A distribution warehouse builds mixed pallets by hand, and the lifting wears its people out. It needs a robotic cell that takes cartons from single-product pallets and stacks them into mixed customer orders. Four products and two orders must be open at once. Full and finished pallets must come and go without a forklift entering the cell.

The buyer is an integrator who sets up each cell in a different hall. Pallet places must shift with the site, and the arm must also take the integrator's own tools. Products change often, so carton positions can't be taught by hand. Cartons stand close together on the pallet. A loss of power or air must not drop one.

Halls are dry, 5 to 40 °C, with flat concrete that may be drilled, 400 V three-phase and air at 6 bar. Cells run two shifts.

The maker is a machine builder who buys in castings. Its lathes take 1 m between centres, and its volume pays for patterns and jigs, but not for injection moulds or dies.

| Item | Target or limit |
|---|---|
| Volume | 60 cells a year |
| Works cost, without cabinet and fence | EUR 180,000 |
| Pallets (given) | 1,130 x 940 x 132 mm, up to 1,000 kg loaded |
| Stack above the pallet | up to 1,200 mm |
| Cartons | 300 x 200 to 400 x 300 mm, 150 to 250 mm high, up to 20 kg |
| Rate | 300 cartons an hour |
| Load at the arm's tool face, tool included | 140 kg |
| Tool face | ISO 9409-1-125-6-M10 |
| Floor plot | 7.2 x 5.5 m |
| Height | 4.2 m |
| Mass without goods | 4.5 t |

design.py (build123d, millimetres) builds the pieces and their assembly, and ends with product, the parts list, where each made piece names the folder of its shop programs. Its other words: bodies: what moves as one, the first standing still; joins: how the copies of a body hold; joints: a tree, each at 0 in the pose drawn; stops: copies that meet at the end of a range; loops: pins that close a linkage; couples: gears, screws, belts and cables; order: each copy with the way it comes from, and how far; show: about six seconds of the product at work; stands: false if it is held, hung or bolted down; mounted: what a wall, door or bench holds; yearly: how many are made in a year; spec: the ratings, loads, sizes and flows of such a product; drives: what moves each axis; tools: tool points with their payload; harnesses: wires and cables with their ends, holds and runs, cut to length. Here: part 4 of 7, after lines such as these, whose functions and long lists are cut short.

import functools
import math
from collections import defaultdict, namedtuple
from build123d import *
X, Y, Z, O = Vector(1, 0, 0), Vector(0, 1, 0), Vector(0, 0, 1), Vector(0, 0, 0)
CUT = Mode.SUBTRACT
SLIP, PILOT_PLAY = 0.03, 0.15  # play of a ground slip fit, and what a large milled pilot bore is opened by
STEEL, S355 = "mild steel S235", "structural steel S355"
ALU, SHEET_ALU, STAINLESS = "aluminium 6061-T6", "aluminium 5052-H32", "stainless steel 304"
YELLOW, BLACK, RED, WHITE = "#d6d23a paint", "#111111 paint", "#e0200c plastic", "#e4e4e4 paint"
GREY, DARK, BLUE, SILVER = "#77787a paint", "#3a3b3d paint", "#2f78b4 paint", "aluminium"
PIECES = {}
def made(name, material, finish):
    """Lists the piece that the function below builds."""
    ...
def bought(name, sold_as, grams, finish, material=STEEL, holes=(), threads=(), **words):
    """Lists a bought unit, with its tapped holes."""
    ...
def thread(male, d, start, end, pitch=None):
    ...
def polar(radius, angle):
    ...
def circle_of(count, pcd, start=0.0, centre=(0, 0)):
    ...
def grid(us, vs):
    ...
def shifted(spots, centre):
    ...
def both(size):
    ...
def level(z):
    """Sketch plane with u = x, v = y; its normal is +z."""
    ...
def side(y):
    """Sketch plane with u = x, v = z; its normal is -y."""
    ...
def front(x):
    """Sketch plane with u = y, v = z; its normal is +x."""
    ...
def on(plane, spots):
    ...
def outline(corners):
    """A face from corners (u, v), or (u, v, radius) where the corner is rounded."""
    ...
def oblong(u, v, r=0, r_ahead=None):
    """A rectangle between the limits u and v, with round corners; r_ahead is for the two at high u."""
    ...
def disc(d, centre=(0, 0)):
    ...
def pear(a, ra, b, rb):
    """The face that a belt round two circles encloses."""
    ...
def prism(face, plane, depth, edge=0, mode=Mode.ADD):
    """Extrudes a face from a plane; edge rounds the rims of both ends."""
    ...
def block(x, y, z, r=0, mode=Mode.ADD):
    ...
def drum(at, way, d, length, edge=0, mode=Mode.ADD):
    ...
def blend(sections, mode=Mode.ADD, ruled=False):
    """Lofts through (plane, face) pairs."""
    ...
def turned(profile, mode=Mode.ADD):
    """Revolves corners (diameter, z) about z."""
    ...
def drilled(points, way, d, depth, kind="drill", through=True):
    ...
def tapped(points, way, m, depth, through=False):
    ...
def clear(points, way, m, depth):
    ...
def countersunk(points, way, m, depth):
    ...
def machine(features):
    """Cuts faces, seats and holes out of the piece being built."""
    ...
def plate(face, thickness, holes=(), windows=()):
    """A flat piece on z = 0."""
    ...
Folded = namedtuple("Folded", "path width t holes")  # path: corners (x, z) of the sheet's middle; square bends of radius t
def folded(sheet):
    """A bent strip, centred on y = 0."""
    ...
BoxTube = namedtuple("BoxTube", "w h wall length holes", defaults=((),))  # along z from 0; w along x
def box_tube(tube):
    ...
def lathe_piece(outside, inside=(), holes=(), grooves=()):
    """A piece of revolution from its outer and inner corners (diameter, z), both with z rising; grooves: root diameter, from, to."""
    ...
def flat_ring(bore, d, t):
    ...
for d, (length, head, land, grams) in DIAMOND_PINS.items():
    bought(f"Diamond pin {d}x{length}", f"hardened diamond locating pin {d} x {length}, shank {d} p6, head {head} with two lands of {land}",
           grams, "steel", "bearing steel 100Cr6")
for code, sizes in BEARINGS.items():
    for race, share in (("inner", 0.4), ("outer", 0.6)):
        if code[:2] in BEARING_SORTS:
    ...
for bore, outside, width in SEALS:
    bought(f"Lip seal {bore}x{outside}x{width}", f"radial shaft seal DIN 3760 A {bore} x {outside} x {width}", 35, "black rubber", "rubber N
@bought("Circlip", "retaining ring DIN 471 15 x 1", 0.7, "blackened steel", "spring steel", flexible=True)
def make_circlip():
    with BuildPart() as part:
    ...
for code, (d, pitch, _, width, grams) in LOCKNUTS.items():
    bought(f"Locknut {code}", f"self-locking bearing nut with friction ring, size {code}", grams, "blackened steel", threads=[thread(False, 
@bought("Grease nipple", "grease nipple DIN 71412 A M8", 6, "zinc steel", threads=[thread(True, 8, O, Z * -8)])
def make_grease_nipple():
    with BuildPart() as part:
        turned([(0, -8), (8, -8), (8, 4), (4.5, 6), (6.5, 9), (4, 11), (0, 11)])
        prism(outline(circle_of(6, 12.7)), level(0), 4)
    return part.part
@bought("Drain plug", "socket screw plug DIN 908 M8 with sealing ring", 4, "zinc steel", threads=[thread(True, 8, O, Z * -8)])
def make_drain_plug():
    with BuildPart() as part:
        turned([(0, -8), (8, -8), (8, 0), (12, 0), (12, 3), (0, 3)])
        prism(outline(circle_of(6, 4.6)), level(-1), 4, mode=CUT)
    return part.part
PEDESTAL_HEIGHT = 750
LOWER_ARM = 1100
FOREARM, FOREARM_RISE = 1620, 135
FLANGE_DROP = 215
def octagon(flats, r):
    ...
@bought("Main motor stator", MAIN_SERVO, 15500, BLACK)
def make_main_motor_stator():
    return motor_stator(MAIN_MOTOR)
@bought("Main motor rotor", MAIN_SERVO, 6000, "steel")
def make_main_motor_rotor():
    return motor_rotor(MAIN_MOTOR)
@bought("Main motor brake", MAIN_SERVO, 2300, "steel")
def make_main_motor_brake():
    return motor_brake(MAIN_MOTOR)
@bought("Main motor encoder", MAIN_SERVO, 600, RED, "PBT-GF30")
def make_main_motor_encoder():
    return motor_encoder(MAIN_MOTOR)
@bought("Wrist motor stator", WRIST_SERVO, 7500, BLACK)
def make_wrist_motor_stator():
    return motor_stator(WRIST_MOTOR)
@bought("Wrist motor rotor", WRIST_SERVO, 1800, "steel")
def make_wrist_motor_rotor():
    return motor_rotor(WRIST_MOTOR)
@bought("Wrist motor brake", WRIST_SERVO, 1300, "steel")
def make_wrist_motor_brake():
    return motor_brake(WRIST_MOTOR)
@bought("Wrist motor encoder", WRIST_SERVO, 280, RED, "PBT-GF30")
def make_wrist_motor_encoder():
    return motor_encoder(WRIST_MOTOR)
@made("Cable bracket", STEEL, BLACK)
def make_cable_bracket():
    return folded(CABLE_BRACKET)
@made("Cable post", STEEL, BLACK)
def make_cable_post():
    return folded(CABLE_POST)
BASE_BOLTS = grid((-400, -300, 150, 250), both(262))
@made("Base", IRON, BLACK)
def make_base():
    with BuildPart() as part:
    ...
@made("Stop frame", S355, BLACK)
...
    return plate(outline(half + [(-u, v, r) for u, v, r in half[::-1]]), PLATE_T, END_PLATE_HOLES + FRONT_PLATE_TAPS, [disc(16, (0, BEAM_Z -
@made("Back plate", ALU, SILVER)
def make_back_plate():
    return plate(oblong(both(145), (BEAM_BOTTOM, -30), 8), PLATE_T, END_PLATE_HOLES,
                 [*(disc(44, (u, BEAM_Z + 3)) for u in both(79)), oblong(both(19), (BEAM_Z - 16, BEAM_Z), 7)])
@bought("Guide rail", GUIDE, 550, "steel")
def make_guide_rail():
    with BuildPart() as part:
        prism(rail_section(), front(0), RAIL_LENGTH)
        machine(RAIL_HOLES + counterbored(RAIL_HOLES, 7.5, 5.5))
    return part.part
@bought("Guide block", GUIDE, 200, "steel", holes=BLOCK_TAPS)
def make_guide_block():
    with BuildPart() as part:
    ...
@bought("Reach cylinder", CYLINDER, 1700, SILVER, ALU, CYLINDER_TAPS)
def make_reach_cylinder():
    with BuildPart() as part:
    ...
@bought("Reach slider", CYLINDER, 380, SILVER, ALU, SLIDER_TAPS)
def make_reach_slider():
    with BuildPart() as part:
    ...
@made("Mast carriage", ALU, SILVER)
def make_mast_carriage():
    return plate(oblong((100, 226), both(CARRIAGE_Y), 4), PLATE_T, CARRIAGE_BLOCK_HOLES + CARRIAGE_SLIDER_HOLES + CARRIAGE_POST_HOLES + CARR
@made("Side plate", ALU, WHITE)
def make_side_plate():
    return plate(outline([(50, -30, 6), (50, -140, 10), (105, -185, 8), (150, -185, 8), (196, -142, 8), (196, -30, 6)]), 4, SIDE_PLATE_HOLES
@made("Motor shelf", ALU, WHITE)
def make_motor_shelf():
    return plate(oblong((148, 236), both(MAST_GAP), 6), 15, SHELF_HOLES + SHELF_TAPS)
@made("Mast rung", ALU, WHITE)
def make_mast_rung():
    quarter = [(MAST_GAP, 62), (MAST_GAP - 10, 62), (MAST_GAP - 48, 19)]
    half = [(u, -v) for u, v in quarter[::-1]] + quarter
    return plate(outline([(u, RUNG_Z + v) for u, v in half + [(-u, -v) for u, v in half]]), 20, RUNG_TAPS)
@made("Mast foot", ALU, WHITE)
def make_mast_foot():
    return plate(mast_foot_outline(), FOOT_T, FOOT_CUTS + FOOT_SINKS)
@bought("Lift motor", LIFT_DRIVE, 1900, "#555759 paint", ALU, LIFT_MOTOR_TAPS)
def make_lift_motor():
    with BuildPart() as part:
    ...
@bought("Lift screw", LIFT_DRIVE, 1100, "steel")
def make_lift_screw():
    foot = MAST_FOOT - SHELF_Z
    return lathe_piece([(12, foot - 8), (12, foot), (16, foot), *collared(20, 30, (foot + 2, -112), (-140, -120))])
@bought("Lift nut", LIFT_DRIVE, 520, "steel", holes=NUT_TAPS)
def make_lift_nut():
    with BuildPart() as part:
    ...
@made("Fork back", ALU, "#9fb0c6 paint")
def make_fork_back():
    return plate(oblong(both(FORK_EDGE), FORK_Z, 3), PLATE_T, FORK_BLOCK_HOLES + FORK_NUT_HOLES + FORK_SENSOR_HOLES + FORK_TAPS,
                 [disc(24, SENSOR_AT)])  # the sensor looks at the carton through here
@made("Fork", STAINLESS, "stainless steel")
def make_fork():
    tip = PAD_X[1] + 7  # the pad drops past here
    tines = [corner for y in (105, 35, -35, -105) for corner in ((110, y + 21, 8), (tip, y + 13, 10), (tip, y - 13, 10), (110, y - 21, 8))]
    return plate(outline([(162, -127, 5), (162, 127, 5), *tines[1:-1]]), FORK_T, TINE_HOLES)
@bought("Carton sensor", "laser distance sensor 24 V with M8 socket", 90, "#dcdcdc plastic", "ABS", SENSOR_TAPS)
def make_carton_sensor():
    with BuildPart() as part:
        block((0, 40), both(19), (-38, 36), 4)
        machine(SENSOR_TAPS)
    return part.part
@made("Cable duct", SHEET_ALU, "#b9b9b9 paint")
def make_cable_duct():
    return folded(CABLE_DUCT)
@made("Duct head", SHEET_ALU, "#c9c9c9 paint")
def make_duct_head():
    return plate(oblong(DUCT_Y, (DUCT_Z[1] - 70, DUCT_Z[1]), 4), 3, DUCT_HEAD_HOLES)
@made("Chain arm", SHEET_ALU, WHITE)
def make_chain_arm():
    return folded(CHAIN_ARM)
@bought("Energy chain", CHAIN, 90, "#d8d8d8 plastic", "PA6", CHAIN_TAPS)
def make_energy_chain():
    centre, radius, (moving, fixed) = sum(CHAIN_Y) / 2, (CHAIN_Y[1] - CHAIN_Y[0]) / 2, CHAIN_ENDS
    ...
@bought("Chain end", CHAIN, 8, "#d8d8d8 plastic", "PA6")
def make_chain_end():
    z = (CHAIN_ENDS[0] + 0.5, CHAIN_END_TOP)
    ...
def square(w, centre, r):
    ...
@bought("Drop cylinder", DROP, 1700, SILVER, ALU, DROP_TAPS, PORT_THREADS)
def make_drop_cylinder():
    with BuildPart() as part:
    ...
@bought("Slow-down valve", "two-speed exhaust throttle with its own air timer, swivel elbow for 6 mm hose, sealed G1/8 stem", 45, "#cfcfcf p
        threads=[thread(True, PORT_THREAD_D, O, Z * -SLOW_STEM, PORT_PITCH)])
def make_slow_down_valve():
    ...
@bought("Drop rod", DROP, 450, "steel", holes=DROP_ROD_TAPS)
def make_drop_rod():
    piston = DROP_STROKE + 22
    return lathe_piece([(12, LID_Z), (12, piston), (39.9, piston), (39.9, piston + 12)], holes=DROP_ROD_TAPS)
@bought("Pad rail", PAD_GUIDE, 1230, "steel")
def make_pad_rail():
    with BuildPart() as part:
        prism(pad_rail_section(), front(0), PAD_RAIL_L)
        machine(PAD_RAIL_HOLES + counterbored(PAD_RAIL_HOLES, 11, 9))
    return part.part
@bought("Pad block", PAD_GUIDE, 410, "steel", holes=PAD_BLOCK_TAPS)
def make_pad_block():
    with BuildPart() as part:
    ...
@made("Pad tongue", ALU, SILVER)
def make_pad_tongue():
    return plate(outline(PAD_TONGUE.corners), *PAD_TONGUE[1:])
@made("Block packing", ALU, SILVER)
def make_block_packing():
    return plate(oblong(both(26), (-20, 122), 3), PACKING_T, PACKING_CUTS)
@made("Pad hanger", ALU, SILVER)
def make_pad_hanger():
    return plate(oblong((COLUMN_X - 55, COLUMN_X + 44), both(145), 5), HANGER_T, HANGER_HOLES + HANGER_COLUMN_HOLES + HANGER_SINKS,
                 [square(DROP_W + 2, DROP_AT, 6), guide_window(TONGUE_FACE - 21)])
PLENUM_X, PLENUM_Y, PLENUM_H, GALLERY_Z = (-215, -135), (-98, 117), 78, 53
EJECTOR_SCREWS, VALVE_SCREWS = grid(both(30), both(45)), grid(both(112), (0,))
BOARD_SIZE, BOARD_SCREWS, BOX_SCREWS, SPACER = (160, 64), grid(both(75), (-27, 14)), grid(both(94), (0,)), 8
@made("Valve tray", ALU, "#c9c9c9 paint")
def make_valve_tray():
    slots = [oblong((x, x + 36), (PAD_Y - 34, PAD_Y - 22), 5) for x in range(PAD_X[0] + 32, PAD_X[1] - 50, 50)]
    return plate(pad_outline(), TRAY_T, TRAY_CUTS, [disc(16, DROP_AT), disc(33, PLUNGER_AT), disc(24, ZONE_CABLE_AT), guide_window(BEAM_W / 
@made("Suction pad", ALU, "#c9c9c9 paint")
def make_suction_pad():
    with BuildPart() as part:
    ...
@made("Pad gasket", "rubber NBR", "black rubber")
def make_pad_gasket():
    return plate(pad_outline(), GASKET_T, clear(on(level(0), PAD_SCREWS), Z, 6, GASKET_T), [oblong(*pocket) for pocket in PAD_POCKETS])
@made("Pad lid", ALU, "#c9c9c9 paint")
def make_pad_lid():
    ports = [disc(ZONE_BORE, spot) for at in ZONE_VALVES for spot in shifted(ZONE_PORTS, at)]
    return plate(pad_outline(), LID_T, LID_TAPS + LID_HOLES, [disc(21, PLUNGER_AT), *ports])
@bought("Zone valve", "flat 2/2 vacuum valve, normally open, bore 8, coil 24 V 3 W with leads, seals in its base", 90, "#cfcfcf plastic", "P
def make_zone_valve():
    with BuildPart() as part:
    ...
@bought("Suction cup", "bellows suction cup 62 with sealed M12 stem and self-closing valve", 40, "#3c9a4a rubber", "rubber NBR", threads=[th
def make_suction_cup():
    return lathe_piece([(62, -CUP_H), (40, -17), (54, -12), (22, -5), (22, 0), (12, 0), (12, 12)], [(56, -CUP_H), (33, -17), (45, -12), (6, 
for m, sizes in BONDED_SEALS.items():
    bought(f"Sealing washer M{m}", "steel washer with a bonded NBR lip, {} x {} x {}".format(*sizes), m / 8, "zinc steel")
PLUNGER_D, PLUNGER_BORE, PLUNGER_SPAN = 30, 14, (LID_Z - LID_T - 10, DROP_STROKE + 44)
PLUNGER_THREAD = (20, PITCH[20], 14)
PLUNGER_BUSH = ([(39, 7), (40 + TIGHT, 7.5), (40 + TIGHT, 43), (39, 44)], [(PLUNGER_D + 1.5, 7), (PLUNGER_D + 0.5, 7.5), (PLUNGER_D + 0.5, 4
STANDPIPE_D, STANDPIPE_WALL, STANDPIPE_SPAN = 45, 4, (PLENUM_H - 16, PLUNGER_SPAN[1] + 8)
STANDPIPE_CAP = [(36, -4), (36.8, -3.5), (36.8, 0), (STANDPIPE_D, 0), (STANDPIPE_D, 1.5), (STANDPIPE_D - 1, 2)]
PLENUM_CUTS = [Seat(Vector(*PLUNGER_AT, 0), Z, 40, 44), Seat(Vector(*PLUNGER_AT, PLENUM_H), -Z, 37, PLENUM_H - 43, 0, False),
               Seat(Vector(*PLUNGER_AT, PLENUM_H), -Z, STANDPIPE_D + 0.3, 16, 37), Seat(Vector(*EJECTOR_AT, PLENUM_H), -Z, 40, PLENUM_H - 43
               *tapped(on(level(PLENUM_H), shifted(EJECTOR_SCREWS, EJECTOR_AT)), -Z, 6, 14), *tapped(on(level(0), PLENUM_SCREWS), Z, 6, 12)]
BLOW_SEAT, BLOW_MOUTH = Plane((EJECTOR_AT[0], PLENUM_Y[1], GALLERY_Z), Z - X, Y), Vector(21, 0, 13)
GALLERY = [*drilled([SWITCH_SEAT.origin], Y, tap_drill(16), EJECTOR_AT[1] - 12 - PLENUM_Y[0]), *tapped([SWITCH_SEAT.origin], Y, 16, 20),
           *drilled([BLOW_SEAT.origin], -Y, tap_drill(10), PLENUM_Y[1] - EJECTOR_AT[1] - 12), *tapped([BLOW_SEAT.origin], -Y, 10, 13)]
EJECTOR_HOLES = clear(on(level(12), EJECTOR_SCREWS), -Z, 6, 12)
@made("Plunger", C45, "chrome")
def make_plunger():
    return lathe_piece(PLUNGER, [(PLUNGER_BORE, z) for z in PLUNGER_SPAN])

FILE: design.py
PIECES["Plunger"]["threads"] = [thread(True, 20, Z * PLUNGER_SPAN[0], Z * (PLUNGER_SPAN[0] + PLUNGER_THREAD[2]))]


@made("Plunger bush", "phosphor bronze", "bronze")
def make_plunger_bush():  # it backs the seal; its bore is wide, so that the plunger doesn't fight the rail
    return lathe_piece(*PLUNGER_BUSH)


@bought("Rod seal", "pneumatic rod lip seal NBR 30 x 40 x 7", 4, "black rubber", "rubber NBR")
def make_rod_seal():
    with BuildPart() as part:
        turned([(40.2, 0), (40.2, 7), (31, 7), (29.4, 1), (31.6, 0.5), (34, 4.5), (37, 4.5), (37, 0)])
    return part.part


@made("Standpipe", ALU, SILVER)
def make_standpipe():
    return lathe_piece(*([(d, z) for z in STANDPIPE_SPAN] for d in (STANDPIPE_D, STANDPIPE_D - 2 * STANDPIPE_WALL)))


@made("Standpipe cap", ALU, SILVER)
def make_standpipe_cap():
    return lathe_piece(STANDPIPE_CAP)


@made("Plenum", ALU, SILVER)
def make_plenum():
    return plate(oblong(PLENUM_X, PLENUM_Y), PLENUM_H, PLENUM_CUTS + GALLERY)


@bought("Blow-off elbow", "push-in swivel elbow for 8 mm hose, sealed M10 stem", 22, "black plastic", "PBT-GF30", threads=[thread(True, 10, O, Z * -10)])
def make_blow_off_elbow():
    with BuildPart() as part:
        turned([(0, -10), (10, -10), (10, 0), (16, 0), (16, 22, 2), (0, 22)])
        drum(BLOW_MOUTH, -X, 14, BLOW_MOUTH.X)
        drum(Z * -10, Z, 6, 26, mode=CUT)
    return part.part


@made("Ejector gasket", "rubber NBR", "black rubber")
def make_ejector_gasket():
    return plate(oblong(both(40), both(55), 6), GASKET_T, clear(on(level(0), EJECTOR_SCREWS), Z, 6, GASKET_T), [disc(40)])


@bought("Ejector", "multi-stage vacuum ejector 6 bar, 900 l/min, with silencer and vacuum check valve", 900, "#e2640f plastic", "PA6-GF30")
def make_ejector():
    with BuildPart() as part:
        block(both(40), both(55), (0, 12), 6)
        prism(outline([(-52, 10), (50, 10), (50, 148, 14), (8, 148, 14), (-42, 80, 20)]), front(-22), 44, 4)
        drum((0, 40, 46), Y, 50, 62, 4)
        drum((0, -10, 46), Y, 34, 120, mode=CUT)
        drum(O, Z, 30, 46, mode=CUT)
        drum((-30, 28, 122), X, 14, 60, mode=CUT)
        machine(EJECTOR_HOLES)
    return part.part


VALVE_HOLES = clear(on(level(8), VALVE_SCREWS), -Z, 5, 8)


@bought("Valve terminal", "valve terminal 24 V with RS-485 node and four M8 inputs: two 5/3 valves with throttles and pilot-operated check valves, "
        "a normally open 3/2 valve for the ejector, a normally closed 2/2 blow-off valve of 600 l/min with throttle, a lockable hand dump valve", 1400, "#cfcfcf paint", ALU)
def make_valve_terminal():
    with BuildPart() as part:
        block(both(120), both(32), (0, 8), 4)
        block(both(102), both(32), (8, 52), 4)
        for x in range(-80, 41, 30):
            block((x - 11, x + 11), both(26), (52, 66), 3)
        machine(VALVE_HOLES)
    return part.part


@bought("Vacuum switch", "vacuum switch with gauge, 24 V, sealed M16 stem, M8 socket", 120, RED, "PBT-GF30", threads=[thread(True, 16, O, Z * -16)])
def make_vacuum_switch():
    return lathe_piece([(16, -16), (16, 0), (24, 0), (24, 14), (38, 14), (38, 76, 5)])


BOARD_T = 1.6

@made("Gripper board", "FR4", "green")
def make_gripper_board():
    return plate(oblong(both(BOARD_SIZE[0] / 2), both(BOARD_SIZE[1] / 2)), BOARD_T, drilled(on(level(0), BOARD_SCREWS), Z, 3.2, BOARD_T))


@bought("Board spacer", "nylon spacer 3.2 x 6 x 8", 0.2, "white plastic", "PA6")
def make_board_spacer():
    return flat_ring(3.2, 6, SPACER)


BOX_SIZE, BOX_WALL = (BOARD_SIZE[0] + 12, 100, 45), 2.5
BOX_HOLES = clear(on(level(4), BOX_SCREWS), -Z, 4, 4)


@made("Board cover", "PA12", "#c9c9c9 plastic")
def make_board_cover():
    half_x, half_y, height = BOX_SIZE[0] / 2, BOX_SIZE[1] / 2, BOX_SIZE[2]
    with BuildPart() as part:
        block(both(half_x), both(half_y), (0, height), 8)
        block(both(half_x + 16), both(10), (0, 4), 5)
        block(both(half_x - BOX_WALL), both(half_y - BOX_WALL), (0, height - BOX_WALL), 6, CUT)
        prism(oblong(both(half_x - 6), (-10, 28), 6), side(half_y + 1), 6, mode=CUT)  # the cables leave here
        machine(BOX_HOLES)
    return part.part


# ================================================================ pedestal, in the arm's directions

PEDESTAL_X, PEDESTAL_W, PEDESTAL_BOX, PEDESTAL_TOP_T, PEDESTAL_FOOT_T, PEDESTAL_WALL_T = -45, 945, 690, 25, 20, 12
PEDESTAL_WALL_H = PEDESTAL_HEIGHT - PEDESTAL_TOP_T - PEDESTAL_FOOT_T
PEDESTAL_TAPS = tapped(on(level(PEDESTAL_TOP_T), BASE_BOLTS), -Z, 20, PEDESTAL_TOP_T, True)
ANCHORS = [(PEDESTAL_X + u, v) for u, v in grid((-415, 0, 415), (-415, 0, 415)) if u or v]


def pedestal_outline():
    return oblong((PEDESTAL_X - PEDESTAL_W / 2, PEDESTAL_X + PEDESTAL_W / 2), both(PEDESTAL_W / 2), 6)


@made("Pedestal foot", STEEL, GREY)
def make_pedestal_foot():
    return plate(pedestal_outline(), PEDESTAL_FOOT_T, clear(on(level(0), ANCHORS), Z, 20, PEDESTAL_FOOT_T), [disc(420, (PEDESTAL_X, 0))])


@made("Pedestal top", STEEL, GREY)
def make_pedestal_top():
    return plate(pedestal_outline(), PEDESTAL_TOP_T, PEDESTAL_TAPS, [disc(400)])


@made("Pedestal wall", STEEL, GREY)
def make_pedestal_wall():
    return plate(oblong((-PEDESTAL_BOX / 2, PEDESTAL_BOX / 2 - PEDESTAL_WALL_T), (0, PEDESTAL_WALL_H)), PEDESTAL_WALL_T)


# ================================================================ camera gantry, in the cell's directions

POST_X, POST_Y, POST_W, POST_FOOT_T, POST_TOP, CAP_T = 3100, (-560, 1805), 100, 15, 3510, 15
GANTRY_BEAM_Z, GANTRY_LENGTH = POST_TOP + 2 * CAP_T + POST_W / 2, 6000
BEAM_STUB = BoxTube(POST_W, POST_W, 5, 220, drilled([(0, -POST_W / 2, POST_X - GANTRY_LENGTH / 2)], Y, 50, 5))  # tube comes 6 m long
CAP_SCREWS, GUSSET_T = grid(both(100), both(88)), 8
TIE_Z, TIE_GAP, TIE_SCREWS = 3255, 100, (35, 90)
CROSS_X, CROSS_Z, CROSS_END_T, CROSS_SCREWS = (-1525, 82, 1690), 3585, 10, both(52)
BEAM_CAMERAS, CROSS_CAMERA_Y, CAMERA_SCREWS, CAMERA_TOP, CAMERA_OUT = (-940, 870), 80, both(75), 3545, 80
CURTAIN_SCREWS, FITTING_Z = (40, 320), 1240
CAMERA_PORT_Z, JUNCTION_PORT_Z, PORT_D, RISER_D = CAMERA_TOP + 22, FITTING_Z - 70, 20, 50  # cable ways
# Each foot is squared, shimmed and pulled down on its M20 resin stud by a nut inside its spigot. The post then goes over
# the spigot, and three screws draw its wall against it
SPIGOT_D, SPIGOT_WALL, SPIGOT_H, SPIGOT_SCREWS, ANCHOR_HOLE = 88.9, 8, 280, (40, 140, 240), 26
SPIGOT_X = SPIGOT_D / 2 + 5 - POST_W / 2
SPIGOT_TAPS = tapped([(-SPIGOT_D / 2, 0, z) for z in SPIGOT_SCREWS], X, 8, SPIGOT_WALL + 1, True)
POST_SPIGOT_HOLES = countersunk([(-POST_W / 2, 0, z) for z in SPIGOT_SCREWS], X, 8, 5)
POST = BoxTube(POST_W, POST_W, 5, POST_TOP - POST_FOOT_T,
               [*POST_SPIGOT_HOLES, *tapped([(0, POST_W / 2, z - POST_FOOT_T) for z in CURTAIN_SCREWS], -Y, 5, 5, True),
                *(hole for hand in (-1, 1) for hole in tapped([(hand * POST_W / 2, 0, FITTING_Z - POST_FOOT_T)], X * -hand, 5, 5, True))])
JUNCTION_PITCH = 142
WIRED_POST = POST._replace(holes=[*POST.holes, *drilled([(-POST_W / 2, 0, JUNCTION_PORT_Z - POST_FOOT_T)], X, RISER_D, 5),
                                  *tapped([(-POST_W / 2, 0, FITTING_Z - JUNCTION_PITCH - POST_FOOT_T)], X, 5, 5, True)])
# the long beams and the cross members lie along their z, with their y upward
BEAM_HOLES = [x + dx + GANTRY_LENGTH / 2 for x in CROSS_X for dx in CROSS_SCREWS]
RIVET_NUT_D = 11
FRONT_BEAM = BoxTube(POST_W, POST_W, 5, GANTRY_LENGTH, drilled([(POST_W / 2, CROSS_Z - GANTRY_BEAM_Z, s) for s in BEAM_HOLES], -X, RIVET_NUT_D, 5))
REAR_BEAM = FRONT_BEAM._replace(holes=drilled([(-POST_W / 2, CROSS_Z - GANTRY_BEAM_Z, s) for s in
                                               BEAM_HOLES + [x + dx + GANTRY_LENGTH / 2 for x in BEAM_CAMERAS for dx in CAMERA_SCREWS]], X, RIVET_NUT_D, 5))
REAR_BEAM.holes.extend(drilled([(-POST_W / 2, z - GANTRY_BEAM_Z, x + GANTRY_LENGTH / 2) for x, z in grid(BEAM_CAMERAS, [CAMERA_PORT_Z]) + grid(CROSS_X[::2], [CROSS_Z])], X, PORT_D, 5))
CROSS_START = POST_Y[0] + POST_W / 2 + CROSS_END_T
CROSS_MEMBER = BoxTube(60, 80, 4, POST_Y[1] - POST_Y[0] - POST_W - 2 * CROSS_END_T,
                       [hole for hand in (-1, 1) for hole in drilled([(hand * 30, 0, CROSS_CAMERA_Y + dy - CROSS_START) for dy in CAMERA_SCREWS], X * -hand, RIVET_NUT_D, 4)])
CROSS_MEMBER.holes.extend(hole for hand in (-1, 1) for hole in drilled([(hand * 30, CAMERA_PORT_Z - CROSS_Z, CROSS_CAMERA_Y - CROSS_START)], X * -hand, PORT_D, 4))
TIE_LENGTH = POST_Y[1] - POST_Y[0] - POST_W - 2 * TIE_GAP
TIE_HOLES = clear([(0, -36, z) for s in TIE_SCREWS for z in (s, TIE_LENGTH - s)], -Y, 12, 4)  # the heads sit inside, under holes for the key
END_TIE = BoxTube(60, 80, 4, TIE_LENGTH, [cut for hole in TIE_HOLES for cut in clear([hole.at - Y * 4], Y, 12, 4) + drilled([hole.at + Y * 76], -Y, 20, 4)])
CAP_TAPS, SHOE_HOLES = tapped(on(level(CAP_T), CAP_SCREWS), -Z, 12, CAP_T, True), clear(on(level(CAP_T), CAP_SCREWS), -Z, 12, CAP_T)
TIE_SEAT_TAPS = tapped([(0, TIE_GAP + s, CAP_T) for s in TIE_SCREWS], -Z, 12, CAP_T, True)
CROSS_END_HOLES = clear(on(level(CROSS_END_T), grid(CROSS_SCREWS, (0,))), -Z, 8, CROSS_END_T)


@made("Post", STEEL, WHITE)
def make_post():
    return box_tube(POST)


@made("Wired post", STEEL, WHITE)
def make_wired_post():
    return box_tube(WIRED_POST)


@made("Post foot", STEEL, WHITE)
def make_post_foot():
    return plate(oblong(both(POST_W / 2 + 5), both(POST_W / 2 + 5), 10), POST_FOOT_T, windows=[disc(ANCHOR_HOLE)])


@made("Post spigot", STEEL, WHITE)
def make_post_spigot():
    return lathe_piece(*([(d, 0), (d, SPIGOT_H)] for d in (SPIGOT_D, SPIGOT_D - 2 * SPIGOT_WALL)), SPIGOT_TAPS)


@made("Post cap", STEEL, WHITE)
def make_post_cap():
    return plate(oblong(both(130), both(120), 8), CAP_T, CAP_TAPS, [disc(RISER_D)])


@made("Beam shoe", STEEL, WHITE)
def make_beam_shoe():
    return plate(oblong(both(130), both(120), 8), CAP_T, SHOE_HOLES, [disc(RISER_D)])


def gusset(height):
    return plate(outline([(0, 8), (8, 0), (66, 0), (66, 8), (8, height), (0, height)]), GUSSET_T)


@made("Post gusset", STEEL, WHITE)
def make_post_gusset():
    return gusset(150)


@made("Beam gusset", STEEL, WHITE)
def make_beam_gusset():
    return gusset(90)


@made("Tie seat", STEEL, WHITE)
def make_tie_seat():
    return plate(outline([(-40, 0), (40, 0), (40, 215, 8), (-40, 215, 8)]), CAP_T, TIE_SEAT_TAPS)


@made("Front beam", STEEL, WHITE)
def make_front_beam():
    return box_tube(FRONT_BEAM)


@made("Rear beam", STEEL, WHITE)
def make_rear_beam():
    return box_tube(REAR_BEAM)


@made("Beam stub", STEEL, WHITE)
def make_beam_stub():
    return box_tube(BEAM_STUB)


@made("Cross member", STEEL, WHITE)
def make_cross_member():
    return box_tube(CROSS_MEMBER)


@made("Cross end", STEEL, WHITE)
def make_cross_end():
    return plate(oblong(both(70), both(45), 6), CROSS_END_T, CROSS_END_HOLES, [disc(2 * PORT_D)])


@made("End tie", STEEL, WHITE)
def make_end_tie():
    return box_tube(END_TIE)


@bought("Tube plug", "ribbed plug for tube 80 x 60 x 4", 35, "black plastic", "HDPE")
def make_tube_plug():
    with BuildPart() as part:
        block(both(30), both(40), (-4, 0), 8)
        block(both(26.02), both(36.02), (0, 16), 4)
        block(both(23), both(33), (0, 16), 3, CUT)
    return part.part


@made("Beam end", STEEL, WHITE)
def make_beam_end():
    return plate(oblong(both(POST_W / 2 - 2), both(POST_W / 2 - 2), 8), 3, windows=[disc(6, (0, -30))])


# the camera hangs by its top, z = 0, and is long in y
CAMERA_TAPS = tapped([(0, y, 0) for y in CAMERA_SCREWS], -Z, 8, 14)
CAMERA_BRACKET = Folded([(CAMERA_OUT + 20, 2), (2, 2), (2, 60)], 40, 4,
                        clear([(CAMERA_OUT, 0, 4)], -Z, 8, 4) + clear([(4, 0, CROSS_Z - CAMERA_TOP)], -X, 8, 4))


@bought("Camera", "structured-light 3D camera, 1.5 to 4 m, field 80 degrees along its length and 70 across, 48 W over gigabit Ethernet, M12 socket", 3000, "#38393b paint", ALU, CAMERA_TAPS)
def make_camera():
    with BuildPart() as part:
        prism(outline([(-225, 0, 4), (-225, -98, 4), (-185, -108, 20), (-120, -100, 20), (120, -100, 20), (185, -108, 20), (225, -98, 4), (225, 0, 4)]), front(-45), 90, 3)
        for y in (-185, 0, 185):
            drum((0, y, -94), -Z, 46, 20, mode=CUT)
        machine(CAMERA_TAPS)
    return part.part


BUSH_D = PORT_D + 0.16


@bought("Cable bush", "push-in nylon cable bush for a 20 mm hole", 1, "black plastic", "PA6")
def make_cable_bush():
    return lathe_piece([(PORT_D - 1, -7), (BUSH_D, -6), (BUSH_D, 0), (24, 0), (24, 1.5)], [(17, -7), (17, 1.5)])


@bought("Cable liner", "flush push-in nylon cable liner for a 20 mm hole", 1, "black plastic", "PA6")
def make_cable_liner():
    return lathe_piece([(PORT_D - 1, -8), (BUSH_D, -7), (BUSH_D, 0)], [(17, -8), (17, 0)])


@bought("Rivet nut", "steel blind rivet nut M8 with flush head", 6, "zinc steel", threads=[thread(False, 8, Z * -6, Z * -17)])
def make_rivet_nut():
    return lathe_piece([(10, -17), (RIVET_NUT_D, -16), (RIVET_NUT_D, 0)], [(8, -17), (8, -6), (9, -6), (9, 0)])


@made("Camera bracket", STEEL, DARK)
def make_camera_bracket():
    return folded(CAMERA_BRACKET)


CURTAIN_HOLES, FITTING_HOLE = clear([(0, 5, z) for z in CURTAIN_SCREWS], -Y, 5, 5), clear([X * 5], -X, 5, 5)
JUNCTION_HOLES = FITTING_HOLE + clear([(5, 0, -JUNCTION_PITCH)], -X, 5, 5)


@bought("Light curtain", "safety light curtain stick, 9 beams, 24 V, M12 socket", 450, "#cfcfcf paint", ALU)
def make_light_curtain():
    with BuildPart() as part:
        block(both(18), (0, 5), (CURTAIN_SCREWS[0] - 12, CURTAIN_SCREWS[1] + 12))
        block(both(20), (0, 48), (CURTAIN_SCREWS[0] + 10, CURTAIN_SCREWS[1] - 10), 5)
        machine(CURTAIN_HOLES)
    return part.part


@bought("Junction box", "field junction box with PoE switch, 48 V, cable glands in its back", 450, WHITE, ALU)
def make_junction_box():
    with BuildPart() as part:
        block((0, 5), both(15), (-JUNCTION_PITCH - 12, 12))
        block((0, 30), both(40), (12 - JUNCTION_PITCH, -12), 4)
        machine(JUNCTION_HOLES)
    return part.part


@bought("Reflector", "prism reflector 40 x 60", 25, "#e2640f plastic", "acrylic")
def make_reflector():
    with BuildPart() as part:
        block((0, 5), (-10, 40), both(10))
        block((0, 12), (12, 48), both(30), 3)
        machine(FITTING_HOLE)
    return part.part


# ================================================================ stands, pallets and cartons

STAND_W, STAND_UNDER, STAND_RAIL, STAND_SHEET, LEG = 1140, 242, (60, 50), 3, (56, 40)
STAND_TOP = STAND_UNDER + STAND_RAIL[1] + STAND_SHEET
STAND_PITCH = STAND_W - STAND_RAIL[0]
JOIST_X = (-320, -80, 80, 320)  # over a vehicle's slewing ring and along both edges of its deck
GRIP_STRIP = (46, 800, 3)
STANDS = {"front left": (-937, -1730), "front right": (902, -1720), "left": (-2157, 58), "back left": (-958, 1827), "back right": (866, 1801), "right": (2155, 81)}
STAND_SIDE, STAND_JOIST = BoxTube(*STAND_RAIL, 3, STAND_W), BoxTube(*STAND_RAIL, 3, STAND_W - 2 * STAND_RAIL[0])


@made("Stand side", STEEL, DARK)
def make_stand_side():
    with BuildPart() as part:
        add(box_tube(STAND_SIDE))
        w = STAND_RAIL[0]
        for end, way in ((0, 1), (STAND_W, -1)):
            prism(outline([(w, end - way * w / 2), (-w, end + way * 1.5 * w), (-w, end - way * w / 2)]), side(w), 2 * w, mode=CUT)
    return part.part


@made("Stand joist", STEEL, DARK)
def make_stand_joist():
    return box_tube(STAND_JOIST)


@made("Grip strip", "rubber NBR", "black rubber")
def make_grip_strip():  # keeps a lifted stand from sliding on the deck
    return plate(oblong(both(GRIP_STRIP[0] / 2), both(GRIP_STRIP[1] / 2), 4), GRIP_STRIP[2])


@made("Stand deck", STEEL, "#55565a paint")
def make_stand_deck():
    return plate(oblong(both(STAND_W / 2 - 6), both(STAND_W / 2 - 6), 4), STAND_SHEET)


@made("Stand leg", "cast steel", GREY)
def make_stand_leg():
    with BuildPart() as part:
        blend([(level(z), oblong(both(w / 2), both(w / 2), 4)) for z, w in zip((STAND_UNDER, 0), LEG)], ruled=True)
    return part.part


PALLET_W, PALLET_L, PALLET_H = 940, 1130, 132
LOAD_Z = STAND_TOP + PALLET_H


@bought("Pallet", "nailed wooden block pallet", 17000, "#8a5a2e paint", "pine", prop=True)
def make_pallet():
    rows = [(-PALLET_L / 2, 140 - PALLET_L / 2), both(70), (PALLET_L / 2 - 140, PALLET_L / 2)]
    with BuildPart() as part:
        for y in rows:
            for x in ((-PALLET_W / 2, 118 - PALLET_W / 2), both(88), (PALLET_W / 2 - 118, PALLET_W / 2)):
                block(x, y, (0, 88))
            block(both(PALLET_W / 2), y, (88, 110))
        for k in range(7):
            x = -PALLET_W / 2 + k * (PALLET_W - 100) / 6
            block((x, x + 100), both(PALLET_L / 2), (110, PALLET_H))
    return part.part


# Sizes are from the pallet's top centre: x, y, z limits. After the blocks come the gaps between cartons.
Load = namedtuple("Load", "stand colour blocks gaps", defaults=((),))
CARD = 3


def layers(height, count, first):
    return [(height * k, height * (k + 1)) for k in range(first, count, 2)]


LOADS = {
    "Teal cartons": Load("left", "#1f9a9a", [((-418, 432), (-506, 528), (0, 775))], [((-45, 0), (-115, 145), (520, 775))]),
    "Rose cartons": Load("back left", "#a88585", [((-452, 448), (-546, 552), (0, 1130))],
                         [*(((-133, -113), (-546, -230), z) for z in layers(226, 4, 1)), ((-452, -130), (-228, -145), (904, 1130)),
                          ((95, 120), (100, 552), (904, 1130)), *(((200, 448), (10, 125), z) for z in layers(226, 4, 1))]),
    "Green cartons": Load("back right", "#66a05e", [((-468, 462), (-497, 510), (0, 1248))],
                          [(x, (-497, -22), z) for x in ((-200, -143), (131, 188)) for z in layers(208, 6, 1)]),
    "Blue cartons": Load("right", "#76a2bf", [((-468, 436), (-501, 530), (0, 930))],
                         [(x, (-501, -252), z) for x in ((-468, -422), (-34, 8), (391, 436)) for z in layers(186, 5, 0)]
                         + [((-430, -20), (-501, -252), (744, 930))]),
    "Picked carton": Load("right", "#76a2bf", [((-422, -34), (-501, -253), (744, 930))]),
    "Order A violet": Load("front right", "#ad84c2", [((-430, 415), (-498, 468), (0, 258))]),
    "Order A blue": Load("front right", "#80adc4", [((-402, 415), (-470, 440), (258, 546))]),
    "Order A rose": Load("front right", "#b89696", [((-337, 116), (-477, -137), (546, 826))]),
    "Order A sky": Load("front right", "#80adc4", [((-300, 388), (-477, 430), (546, 826))], [((-300, 117), (-477, -136), (546, 826))]),
    "Order A top": Load("front right", "#b89696", [((-174, 374), (-391, 265), (826, 1135))]),
    "Order B rose": Load("front left", "#ad7f95", [((-455, 307), (-560, 560), (0, 322))]),
    "Order B purple": Load("front left", "#8a62b8", [((308, 443), (-560, 565), (0, 312))]),
    "Order B teal": Load("front left", "#72b3ba", [((-455, 307), (-553, 534), (322, 636))]),
    "Order B pink": Load("front left", "#b3858f", [((-277, 288), (-535, -399), (636, 785))]),
    "Order B yellow": Load("front left", "#cfcb4a", [((-451, 298), (-398, 487), (636, 799))]),
    "Order B lilac": Load("front left", "#9d88c2", [((-440, 148), (-369, 475), (799, 957))]),
    "Order B small": Load("front left", "#b3858f", [((149, 298), (-369, -100), (799, 957))]),
    "Order B orange": Load("front left", "#d9730d", [((149, 298), (-99, 475), (799, 957))]),
    "Order B side": Load("front left", "#b3858f", [((-347, -80), (-335, 60), (957, 1123))]),
    "Order B blue": Load("front left", "#84a9c2", [((-288, 302), (-346, 395), (957, 1152))], [((-288, -69), (-346, 61), (957, 1152))]),
    "Order B green": Load("front left", "#86b377", [((-6, 262), (-336, 113), (1152, 1359))]),
    "Order B top": Load("front left", "#84a9c2", [((-288, 305), (-40, 395), (1152, 1332))], [((-7, 305), (-40, 135), (1152, 1332)), ((-288, -80), (326, 395), (1152, 1332))]),
}
for name, load in LOADS.items():
    a, b, c = (high - low for low, high in load.blocks[0])
    bought(name, "corrugated cartons, empty", round((a * b + b * c + c * a) * CARD * 0.0008), f"{load.colour} paint", "card", prop=True)


def make_cartons(name):
    def filled(inset):
        with BuildPart() as stack:
            for limits in LOADS[name].blocks:
                block(*((low + inset, high - inset) for low, high in limits))
            for limits in LOADS[name].gaps:
                block(*((low - inset, high + inset) for low, high in limits), mode=CUT)
        return stack.part

    x, y, z = LOADS[name].blocks[0]
    with BuildPart() as part:
        add(filled(0))
        add(filled(CARD), mode=CUT)
        block((x[1] - 62, x[1] - 58), (y[1] - 100, y[1] - 20), (z[0], z[0] + CARD), mode=CUT)  # between the bottom flaps
    return part.part



VEHICLES = [(2172, -1462), (-893, -2095), (885, 1840), (-955, 1825)]
VEHICLE_W, VEHICLE_L, NOSE_R, CORNER_R = 820, 1140, 800, 150
NOSE_HUB = VEHICLE_L / 2 - NOSE_R
SHELL_Z, SHELL_WALL, SHELL_OPENING = (42, 205), 4, 560
CHASSIS_Z, CHASSIS_T, DECK_Z, DECK_T = 25, 10, 212, 10
CHASSIS_TOP = CHASSIS_Z + CHASSIS_T
WHEEL_D, WHEEL_W, TRACK = 170, 50, 750
DRIVE_X = TRACK / 2 - WHEEL_W / 2 - 22
CASTERS, SHELL_POSTS = grid(both(235), both(385)), grid(both(300), both(220))
RAM_X, RAM_Y, JACK_TOP, VEHICLE_LIFT = 150, 140, 145, 60
RAMS = grid(both(RAM_X), both(RAM_Y))
CROSS_RIB_T, CROSS_RIB_H, CROSS_RIB_Y = 15, 40, 88
STAND_LIFT = DECK_Z + DECK_T + VEHICLE_LIFT + GRIP_STRIP[2] - STAND_UNDER
DOCKING = STANDS["front left"][1] - VEHICLES[1][1]
VEHICLE_WAYS = [(-1000, 0), (-1000, DOCKING), (0, 1300), (0, 1300)]
JACK_SCREWS = [spot for ram in RAMS for spot in shifted([(-42, -21), (42, 21)], ram)]
SLEW_SCREWS, DECK_SCREWS, DRIVE_SCREWS = circle_of(4, 270, 45), circle_of(4, 184, 45), circle_of(3, 76, 90)
# the units on the chassis: y, and their screws
BATTERY_Y, CONTROLLER_Y, READER_Y, SCANNER_Y = 330, -410, -215, 508
BATTERY_SCREWS, CONTROLLER_SCREWS, READER_SCREWS, SCANNER_SCREWS = grid((0,), both(118)), grid((0,), both(92)), grid(both(42), (0,)), grid(both(50), (0,))
CHASSIS_UNITS = {"Battery": (BATTERY_Y, BATTERY_SCREWS), "Vehicle controller": (CONTROLLER_Y, CONTROLLER_SCREWS),
                 "Code reader": (READER_Y, READER_SCREWS), "Safety scanner": (SCANNER_Y, SCANNER_SCREWS)}


def vehicle_outline(inset):
    """Straight flanks and bowed ends, with round corners."""
    r, big = CORNER_R - inset, NOSE_R - inset
    hub, corner_x = NOSE_HUB, VEHICLE_W / 2 - CORNER_R
    angle = math.degrees(math.acos(corner_x / (NOSE_R - CORNER_R)))
    corner = Vector(0, hub) + polar(NOSE_R - CORNER_R, angle)
    right = [corner + polar(r, a) for a in (0, angle / 2, angle)]
    left = [Vector(-p.X, p.Y) for p in right[::-1]]
    edges = []
    for turn in (1, -1):
        a, b = [p * turn for p in right], [p * turn for p in left]
        edges += [Edge.make_three_point_arc(*a), Edge.make_three_point_arc(a[2], (0, turn * (hub + big)), b[0]),
                  Edge.make_three_point_arc(*b), Edge.make_line(b[2], a[0] * -1)]
    return Face(Wire(edges))


CHASSIS_TAPS = [hole for m, spots in ((8, JACK_SCREWS), *((6, shifted(screws, (0, y))) for y, screws in CHASSIS_UNITS.values()))
                for hole in tapped(on(level(CHASSIS_T), spots), -Z, m, CHASSIS_T, True)]


@made("Chassis", S355, DARK)
def make_chassis():
    bays = [oblong(x, both(88), 10) for x in ((DRIVE_X + 16, 500), (-500, -DRIVE_X - 16))]
    contacts = oblong(both(60), (BATTERY_Y + 20, BATTERY_Y + 80), 8)  # the floor dock reaches the battery here
    return plate(vehicle_outline(12), CHASSIS_T, CHASSIS_TAPS, [*bays, contacts, *(disc(124, spot) for spot in CASTERS), disc(44, (0, READER_Y))])


@made("Cross rib", S355, DARK)
def make_cross_rib():  # takes the jacks' load out to the wheels
    return plate(oblong(both(DRIVE_X), (0, CROSS_RIB_H)), CROSS_RIB_T)


DRIVE_PLATE_HOLES = clear(on(level(10), DRIVE_SCREWS), -Z, 8, 10)


@made("Drive plate", STEEL, DARK)
def make_drive_plate():
    bottom = CHASSIS_TOP - WHEEL_D / 2
    return plate(outline([(-110, bottom), (110, bottom), (45, 58, 25), (-45, 58, 25)]), 10, DRIVE_PLATE_HOLES, [disc(50.4)])


CASTER_TOP = 105
CASTER_STOOL = Folded([(-72, CHASSIS_TOP), (-72, CASTER_TOP + 3), (72, CASTER_TOP + 3), (72, CHASSIS_TOP)], 70, 6, clear([Z * CASTER_TOP], Z, 12, 6))


@made("Caster stool", STEEL, DARK)
def make_caster_stool():
    return folded(CASTER_STOOL)


CASTER_TAPS = tapped([Z * CASTER_TOP], -Z, 12, 15)


@bought("Caster", "sprung twin-wheel swivel caster 75, M12 centre fixing, 200 kg", 900, "zinc steel", holes=CASTER_TAPS)
def make_caster():
    with BuildPart() as part:
        drum(Z * 80, Z, 64, CASTER_TOP - 80, 3)
        prism(outline([(-22, 82), (8, 24, 8), (34, 30, 8), (26, 82)]), front(-6), 12)
        for hand in (-1, 1):
            drum((hand * 6, 18, 37.5), X * hand, 75, 20, 4)
        machine(CASTER_TAPS)
    return part.part


SHELL_POST_H = SHELL_Z[1] - SHELL_WALL - CHASSIS_TOP
# the screw's washer seats on the post's neck, not on the plastic
SHELL_POST = [(19, 0), (20, 0.5), (20, SHELL_POST_H), (12, SHELL_POST_H), (12, SHELL_POST_H + SHELL_WALL)]
POST_TIE_Z = 115  # a cable tie goes through a hole on each side of this
SHELL_POST_HOLES = tapped([Z * (SHELL_POST_H + SHELL_WALL)], -Z, 6, 12) + drilled([(-10, 0, POST_TIE_Z + dz) for dz in both(9)], X, 6, 20)


@made("Shell post", STEEL, DARK)
def make_shell_post():
    return lathe_piece(SHELL_POST, holes=SHELL_POST_HOLES)


@bought("Shell washer", "large washer ISO 7093 M6, 6.4 x 18 x 1.6", 2.8, "zinc steel")
def make_shell_washer():
    return flat_ring(6.4, 18, 1.6)


# z runs outward along the axle, from the gear motor's flange
WHEEL_DRIVE = "wheel drive 48 V 400 W: brushless motor, two-stage gearbox 20:1, brake, encoder"
AXLE_END = 62
AXLE_TAPS = tapped([Z * (AXLE_END - 1)], -Z, 8, 19)
DRIVE_TAPS = tapped(on(level(0), DRIVE_SCREWS), -Z, 8, 14)


@bought("Wheel motor", WHEEL_DRIVE, 4500, BLACK, holes=DRIVE_TAPS)
def make_wheel_motor():
    with BuildPart() as part:
        turned([(0, -190), (80, -190, 4), (80, -70), (94, -70), (94, 0), (50, 0), (50, 10),
                *running_fit(collared(25, 40, (-50, 10), (-40, -20)), (-40, -20))[::-1], (0, -50)])
        machine(DRIVE_TAPS)
    return part.part


@bought("Wheel axle", WHEEL_DRIVE, 500, "steel", holes=AXLE_TAPS)
def make_wheel_axle():
    with BuildPart() as part:
        turned([(0, -48), *collared(25, 40, (-48, 12), (-40, -20)), (32, 12), (32, 22), (25 - SLIP, 22), (25 - SLIP, AXLE_END - 1), (0, AXLE_END - 1)])
        block((0, 15.5), both(3.99), (25, AXLE_END - 4))
        machine(AXLE_TAPS)
    return part.part


@bought("Wheel", "polyurethane drive wheel 170 x 50, bore 25 with keyway", 3200, "#8b8d90 paint", ALU)
def make_wheel():
    with BuildPart() as part:
        turned([(25, 22), (WHEEL_D, 22, 5), (WHEEL_D, 22 + WHEEL_W, 5), (128, 22 + WHEEL_W), (122, 66), (104, 66), (98, 74),
                (36, 74), (36, AXLE_END), (25, AXLE_END)])
        block((0, 15.8), both(4), (22, AXLE_END), mode=CUT)
    return part.part


@bought("Axle washer", "shaft end washer 9 x 34 x 4", 26, "blackened steel")
def make_axle_washer():
    return flat_ring(9, 34, 4)


JACK = f"set of four guided ball screw jacks, coupled by shafts and bevel gears to one 48 V 400 W brake motor, 14 kN, stroke {VEHICLE_LIFT}"
JACK_HOLES, RAM_TAPS = clear(on(level(CHASSIS_TOP + 12), JACK_SCREWS), -Z, 8, 12), tapped([Z * JACK_TOP], -Z, 12, 22)
JACK_AXIS_Z, RAM_COLLAR, JACK_SOCKET = 90, (45, 58), Vector(-44, 0, 114)


@bought("Lift jack", JACK, 14000, GREY)
def make_lift_jack():
    with BuildPart() as part:
        drum((0, -72, JACK_AXIS_Z), Y, 76, 144, 5)
        block((JACK_SOCKET.X, 0), both(20), (JACK_AXIS_Z, 130), 3)
        drum((0, -RAM_Y, JACK_AXIS_Z), Y, 22, 2 * RAM_Y)
        for y in both(RAM_Y):
            prism(square(60, (0, y), 6), level(CHASSIS_TOP), 85)
            drum((-RAM_X, y, JACK_AXIS_Z), X, 22, 2 * RAM_X)
        for x, y in RAMS:
            block((x - 52, x + 52), (y - 30, y + 30), (CHASSIS_TOP, CHASSIS_TOP + 12), 6)
            prism(square(60, (x, y), 6), level(CHASSIS_TOP), JACK_TOP - 4 - CHASSIS_TOP)
            drum((x, y, RAM_COLLAR[0] - 2), Z, 42.1, RAM_COLLAR[1] - RAM_COLLAR[0] + 2 + VEHICLE_LIFT, mode=CUT)
            drum((x, y, RAM_COLLAR[0]), Z, 32.1, JACK_TOP, mode=CUT)
        machine(JACK_HOLES)
    return part.part


@bought("Lift ram", JACK, 650, "steel", holes=RAM_TAPS)
def make_lift_ram():
    return lathe_piece([*((42, z) for z in RAM_COLLAR), (32, RAM_COLLAR[1]), (32, JACK_TOP)], holes=RAM_TAPS)


LIFT_PLATE_T = 15
LIFT_RAM_HOLES, LIFT_SLEW_HOLES = clear(on(level(LIFT_PLATE_T), RAMS), -Z, 12, LIFT_PLATE_T), clear(on(level(0), SLEW_SCREWS), Z, 10, LIFT_PLATE_T)


@made("Lift plate", STEEL, DARK)
def make_lift_plate():
    return plate(oblong(both(RAM_X + 30), both(RAM_Y + 30), 30), LIFT_PLATE_T, LIFT_RAM_HOLES + LIFT_SLEW_HOLES, [disc(150)])


SLEW = "worm slewing drive with ball slewing ring and 48 V 200 W motor, 150 N m, tilting moment 3000 N m"
SLEW_Z = JACK_TOP + LIFT_PLATE_T
SLEW_TAPS, SLEW_RING_TAPS = tapped(on(level(SLEW_Z), SLEW_SCREWS), Z, 10, 18), tapped(on(level(DECK_Z), DECK_SCREWS), -Z, 10, 22)


@bought("Slewing drive", SLEW, 7500, GREY, holes=SLEW_TAPS)
def make_slewing_drive():
    collar = (SLEW_Z + 14, SLEW_Z + 30)
    with BuildPart() as part:
        drum(Z * SLEW_Z, Z, 296, 44)
        drum((-160, -110, SLEW_Z + 26), Y, 48, 220, 4)
        turned([(0, SLEW_Z), *running_fit(collared(220, 236, (SLEW_Z, DECK_Z), collar), collar), (0, DECK_Z)], CUT)
        machine(SLEW_TAPS)
    return part.part


@bought("Slewing ring", SLEW, 6500, "steel", holes=SLEW_RING_TAPS)
def make_slewing_ring():
    return lathe_piece(collared(220, 236, (SLEW_Z + 3, DECK_Z), (SLEW_Z + 14, SLEW_Z + 30)), [(150, SLEW_Z + 3), (150, DECK_Z)], SLEW_RING_TAPS)


DECK_HOLES = countersunk(on(level(DECK_T), DECK_SCREWS), -Z, 10, DECK_T)


@made("Deck", S355, BLUE)
def make_deck():
    return plate(vehicle_outline(45), DECK_T, DECK_HOLES)


SHELL_HOLES = drilled(on(level(SHELL_Z[1]), SHELL_POSTS), -Z, 13.5, SHELL_WALL)
SHELL_DRAFT, SHELL_EDGE, ARCH_R, ARCH_FLARE = 3, 22, 92, 15
SCAN_SLOT, BUTTON_Z, BUTTON_D = (102, 122), 155, 22  # in the far nose and the far flank
SCAN_SLOT_R, SCAN_SLOT_ANGLE, SCAN_SLOT_END = NOSE_R - 16, 21, 50  # the slot runs out in arcs


def shell_seat(foot, out):
    """The skin's plane at the buttons' height, over that point of the rim."""
    lean = math.tan(math.radians(SHELL_DRAFT))
    return Plane(foot + Z * BUTTON_Z - out * (lean * (BUTTON_Z - SHELL_Z[0])), Z.cross(out), out + Z * lean)


NOSE_OUT = Vector(polar(1, 76))
SHELL_SEATS = {"nose stop": shell_seat(Y * NOSE_HUB + NOSE_OUT * NOSE_R, NOSE_OUT),
               "flank stop": shell_seat(Vector(-VEHICLE_W / 2, -290), -X), "main switch": shell_seat(Vector(-VEHICLE_W / 2, 290), -X)}
SHELL_BUTTON_HOLES = [hole for seat in SHELL_SEATS.values() for hole in drilled([seat.origin], -seat.z_dir, BUTTON_D + 0.5, SHELL_WALL + 1)]


def shell_form(inset, bottom):
    """The drafted body that lies inset under the shell's skin, from that height up."""
    top = SHELL_Z[1] - inset
    with BuildPart() as part:
        extrude(level(bottom) * vehicle_outline(inset + (bottom - SHELL_Z[0]) * math.tan(math.radians(SHELL_DRAFT))), top - bottom, taper=SHELL_DRAFT)
        fillet(part.faces().sort_by(Axis.Z)[-1].edges(), SHELL_EDGE - inset)
    return part.part


@made("Shell", "ABS", BLUE)
def make_shell():
    with BuildPart() as part:
        add(shell_form(0, SHELL_Z[0]))
        add(shell_form(SHELL_WALL, SHELL_Z[0]), mode=CUT)
        drum(Z * 190, Z, SHELL_OPENING, 30, mode=CUT)
        prism(pear((0, WHEEL_D / 2), ARCH_R, (0, 0), ARCH_R + polar(WHEEL_D / 2, ARCH_FLARE)[1]), front(-500), 1000, mode=CUT)
        with BuildSketch(level(SCAN_SLOT[0])):
            SlotArc(Edge.make_circle(SCAN_SLOT_R + SCAN_SLOT_END, Plane(Y * NOSE_HUB), 90 - SCAN_SLOT_ANGLE, 90 + SCAN_SLOT_ANGLE), 2 * SCAN_SLOT_END)
        extrude(amount=SCAN_SLOT[1] - SCAN_SLOT[0], mode=CUT)
        machine(SHELL_HOLES + SHELL_BUTTON_HOLES)
    return part.part


BUTTON_BACK = -45
BUTTON_BARREL = [(18, BUTTON_BACK), (18, -16), (BUTTON_D, -16), (BUTTON_D, 0), (30, 0)]
BUTTON_THREAD = [thread(True, BUTTON_D, O, Z * -16, 1)]


@bought("Stop button", "latching emergency stop button 22 mm, two break contacts, M12 socket", 50, RED, "PA6", threads=BUTTON_THREAD)
def make_stop_button():
    return lathe_piece([*BUTTON_BARREL, (30, 8), (20, 8), (20, 15), (38, 15), (38, 26, 7)])


@bought("Main switch", "key switch 22 mm, M12 socket", 60, "black plastic", "PA6", threads=BUTTON_THREAD)
def make_main_switch():
    with BuildPart() as part:
        add(lathe_piece([*BUTTON_BARREL, (30, 12, 3)]))
        block(both(1), both(5), (2, 12), mode=CUT)
    return part.part


@bought("Panel nut", "nut M22 x 1 for panel switches", 4, "black plastic", "PA6", threads=[thread(False, BUTTON_D, O, Z * 6, 1)])
def make_panel_nut():
    return plate(octagon(28, 1), 6, windows=[disc(BUTTON_D)])


BUMPER_T, BUMPER_END = 15, 320
BUMPER_LEAD = Vector(12 - VEHICLE_W / 2, BUMPER_END + 12, CHASSIS_TOP + 2.5)


@bought("Bumper", "pressure-sensitive safety edge ISO 13856-2, 20 x 15, bent to shape, with four-wire lead", 330, "#a9abad rubber", "rubber NBR")
def make_bumper():
    with BuildPart() as part:
        prism(vehicle_outline(-8), level(0), BUMPER_T, 6)
        prism(vehicle_outline(12), level(0), BUMPER_T, mode=CUT)
        block(both(500), (-700, BUMPER_END), (0, BUMPER_T), mode=CUT)
    return part.part


def foot_holes(spots):
    return clear(on(level(3), spots), -Z, 6, 3)


def footed_box(x, y, height, screws):
    with BuildPart() as part:
        block(both(x), both(y), (0, height), 6)
        block(both(max(screws[1][0] + 10, min(x, 40) - 8)), both(max(screws[1][1] + 10, min(y, 40) - 8)), (0, 3), 4)
        machine(foot_holes(screws))
    return part.part


@bought("Battery", "LiFePO4 battery 48 V 24 Ah with protection board, thermistor and charge contacts; a drive outlet behind a 30 A fuse and contactor, "
        "and a logic outlet ahead of the contactor, with a 5 A fuse", 13000, "#25282c paint", ALU)
def make_battery():
    return footed_box(145, 105, 135, BATTERY_SCREWS)


@bought("Vehicle controller", "vehicle controller 48 V: on its logic input a navigation computer, radio, two-channel stop circuit and 24 V converter, "
        "on its drive input four servo drivers 20 A", 3200, SILVER, ALU)
def make_vehicle_controller():
    return footed_box(140, 80, 70, CONTROLLER_SCREWS)


@bought("Code reader", "floor code camera 24 V with M12 socket", 260, "#25282c paint", ALU)
def make_code_reader():
    return footed_box(32, 32, 50, READER_SCREWS)


@bought("Safety scanner", "safety laser scanner 24 V, PL d, 3 m protective field, two outputs, M12 socket", 400, "#25282c paint", ALU)
def make_safety_scanner():
    with BuildPart() as part:
        add(footed_box(40, 40, 60, SCANNER_SCREWS))
        turned([(0, 60), (60, 60), (74, 90), (74, 95, 2), (0, 95)])
    return part.part


# ================================================================ where each copy goes, and in which order
# Screws and nuts go in with medium threadlocker; flat faces round a grease room, and the air fittings' threads, with anaerobic sealant.

PLACES, BODIES, JOINS, JOINTS, COUPLES = defaultdict(list), defaultdict(list, ground=[]), [], [], []

ARM_FRAME = Location((0, 0, PEDESTAL_HEIGHT), (0, 0, -90))
SHOULDER_FRAME = ARM_FRAME * Pos(SHOULDER)
ELBOW_FRAME = SHOULDER_FRAME * Pos(0, 0, LOWER_ARM)
FOREARM_FRAME = ELBOW_FRAME * Pos(0, 0, FOREARM_RISE)
WRIST_FRAME = FOREARM_FRAME * Pos(FOREARM, 0, 0)
FLANGE_FRAME = WRIST_FRAME * Pos(0, 0, -FLANGE_DROP)
TOOL_FRAME = FLANGE_FRAME * Pos(0, 0, -STAND_OFF)


def located(place):
    return place if isinstance(place, Location) else place.location if isinstance(place, Plane) else Pos(Vector(place))


def point(frame, p):
    return (located(frame) * Pos(Vector(p))).position


def aim(frame, way):
    return point(frame, way) - located(frame).position
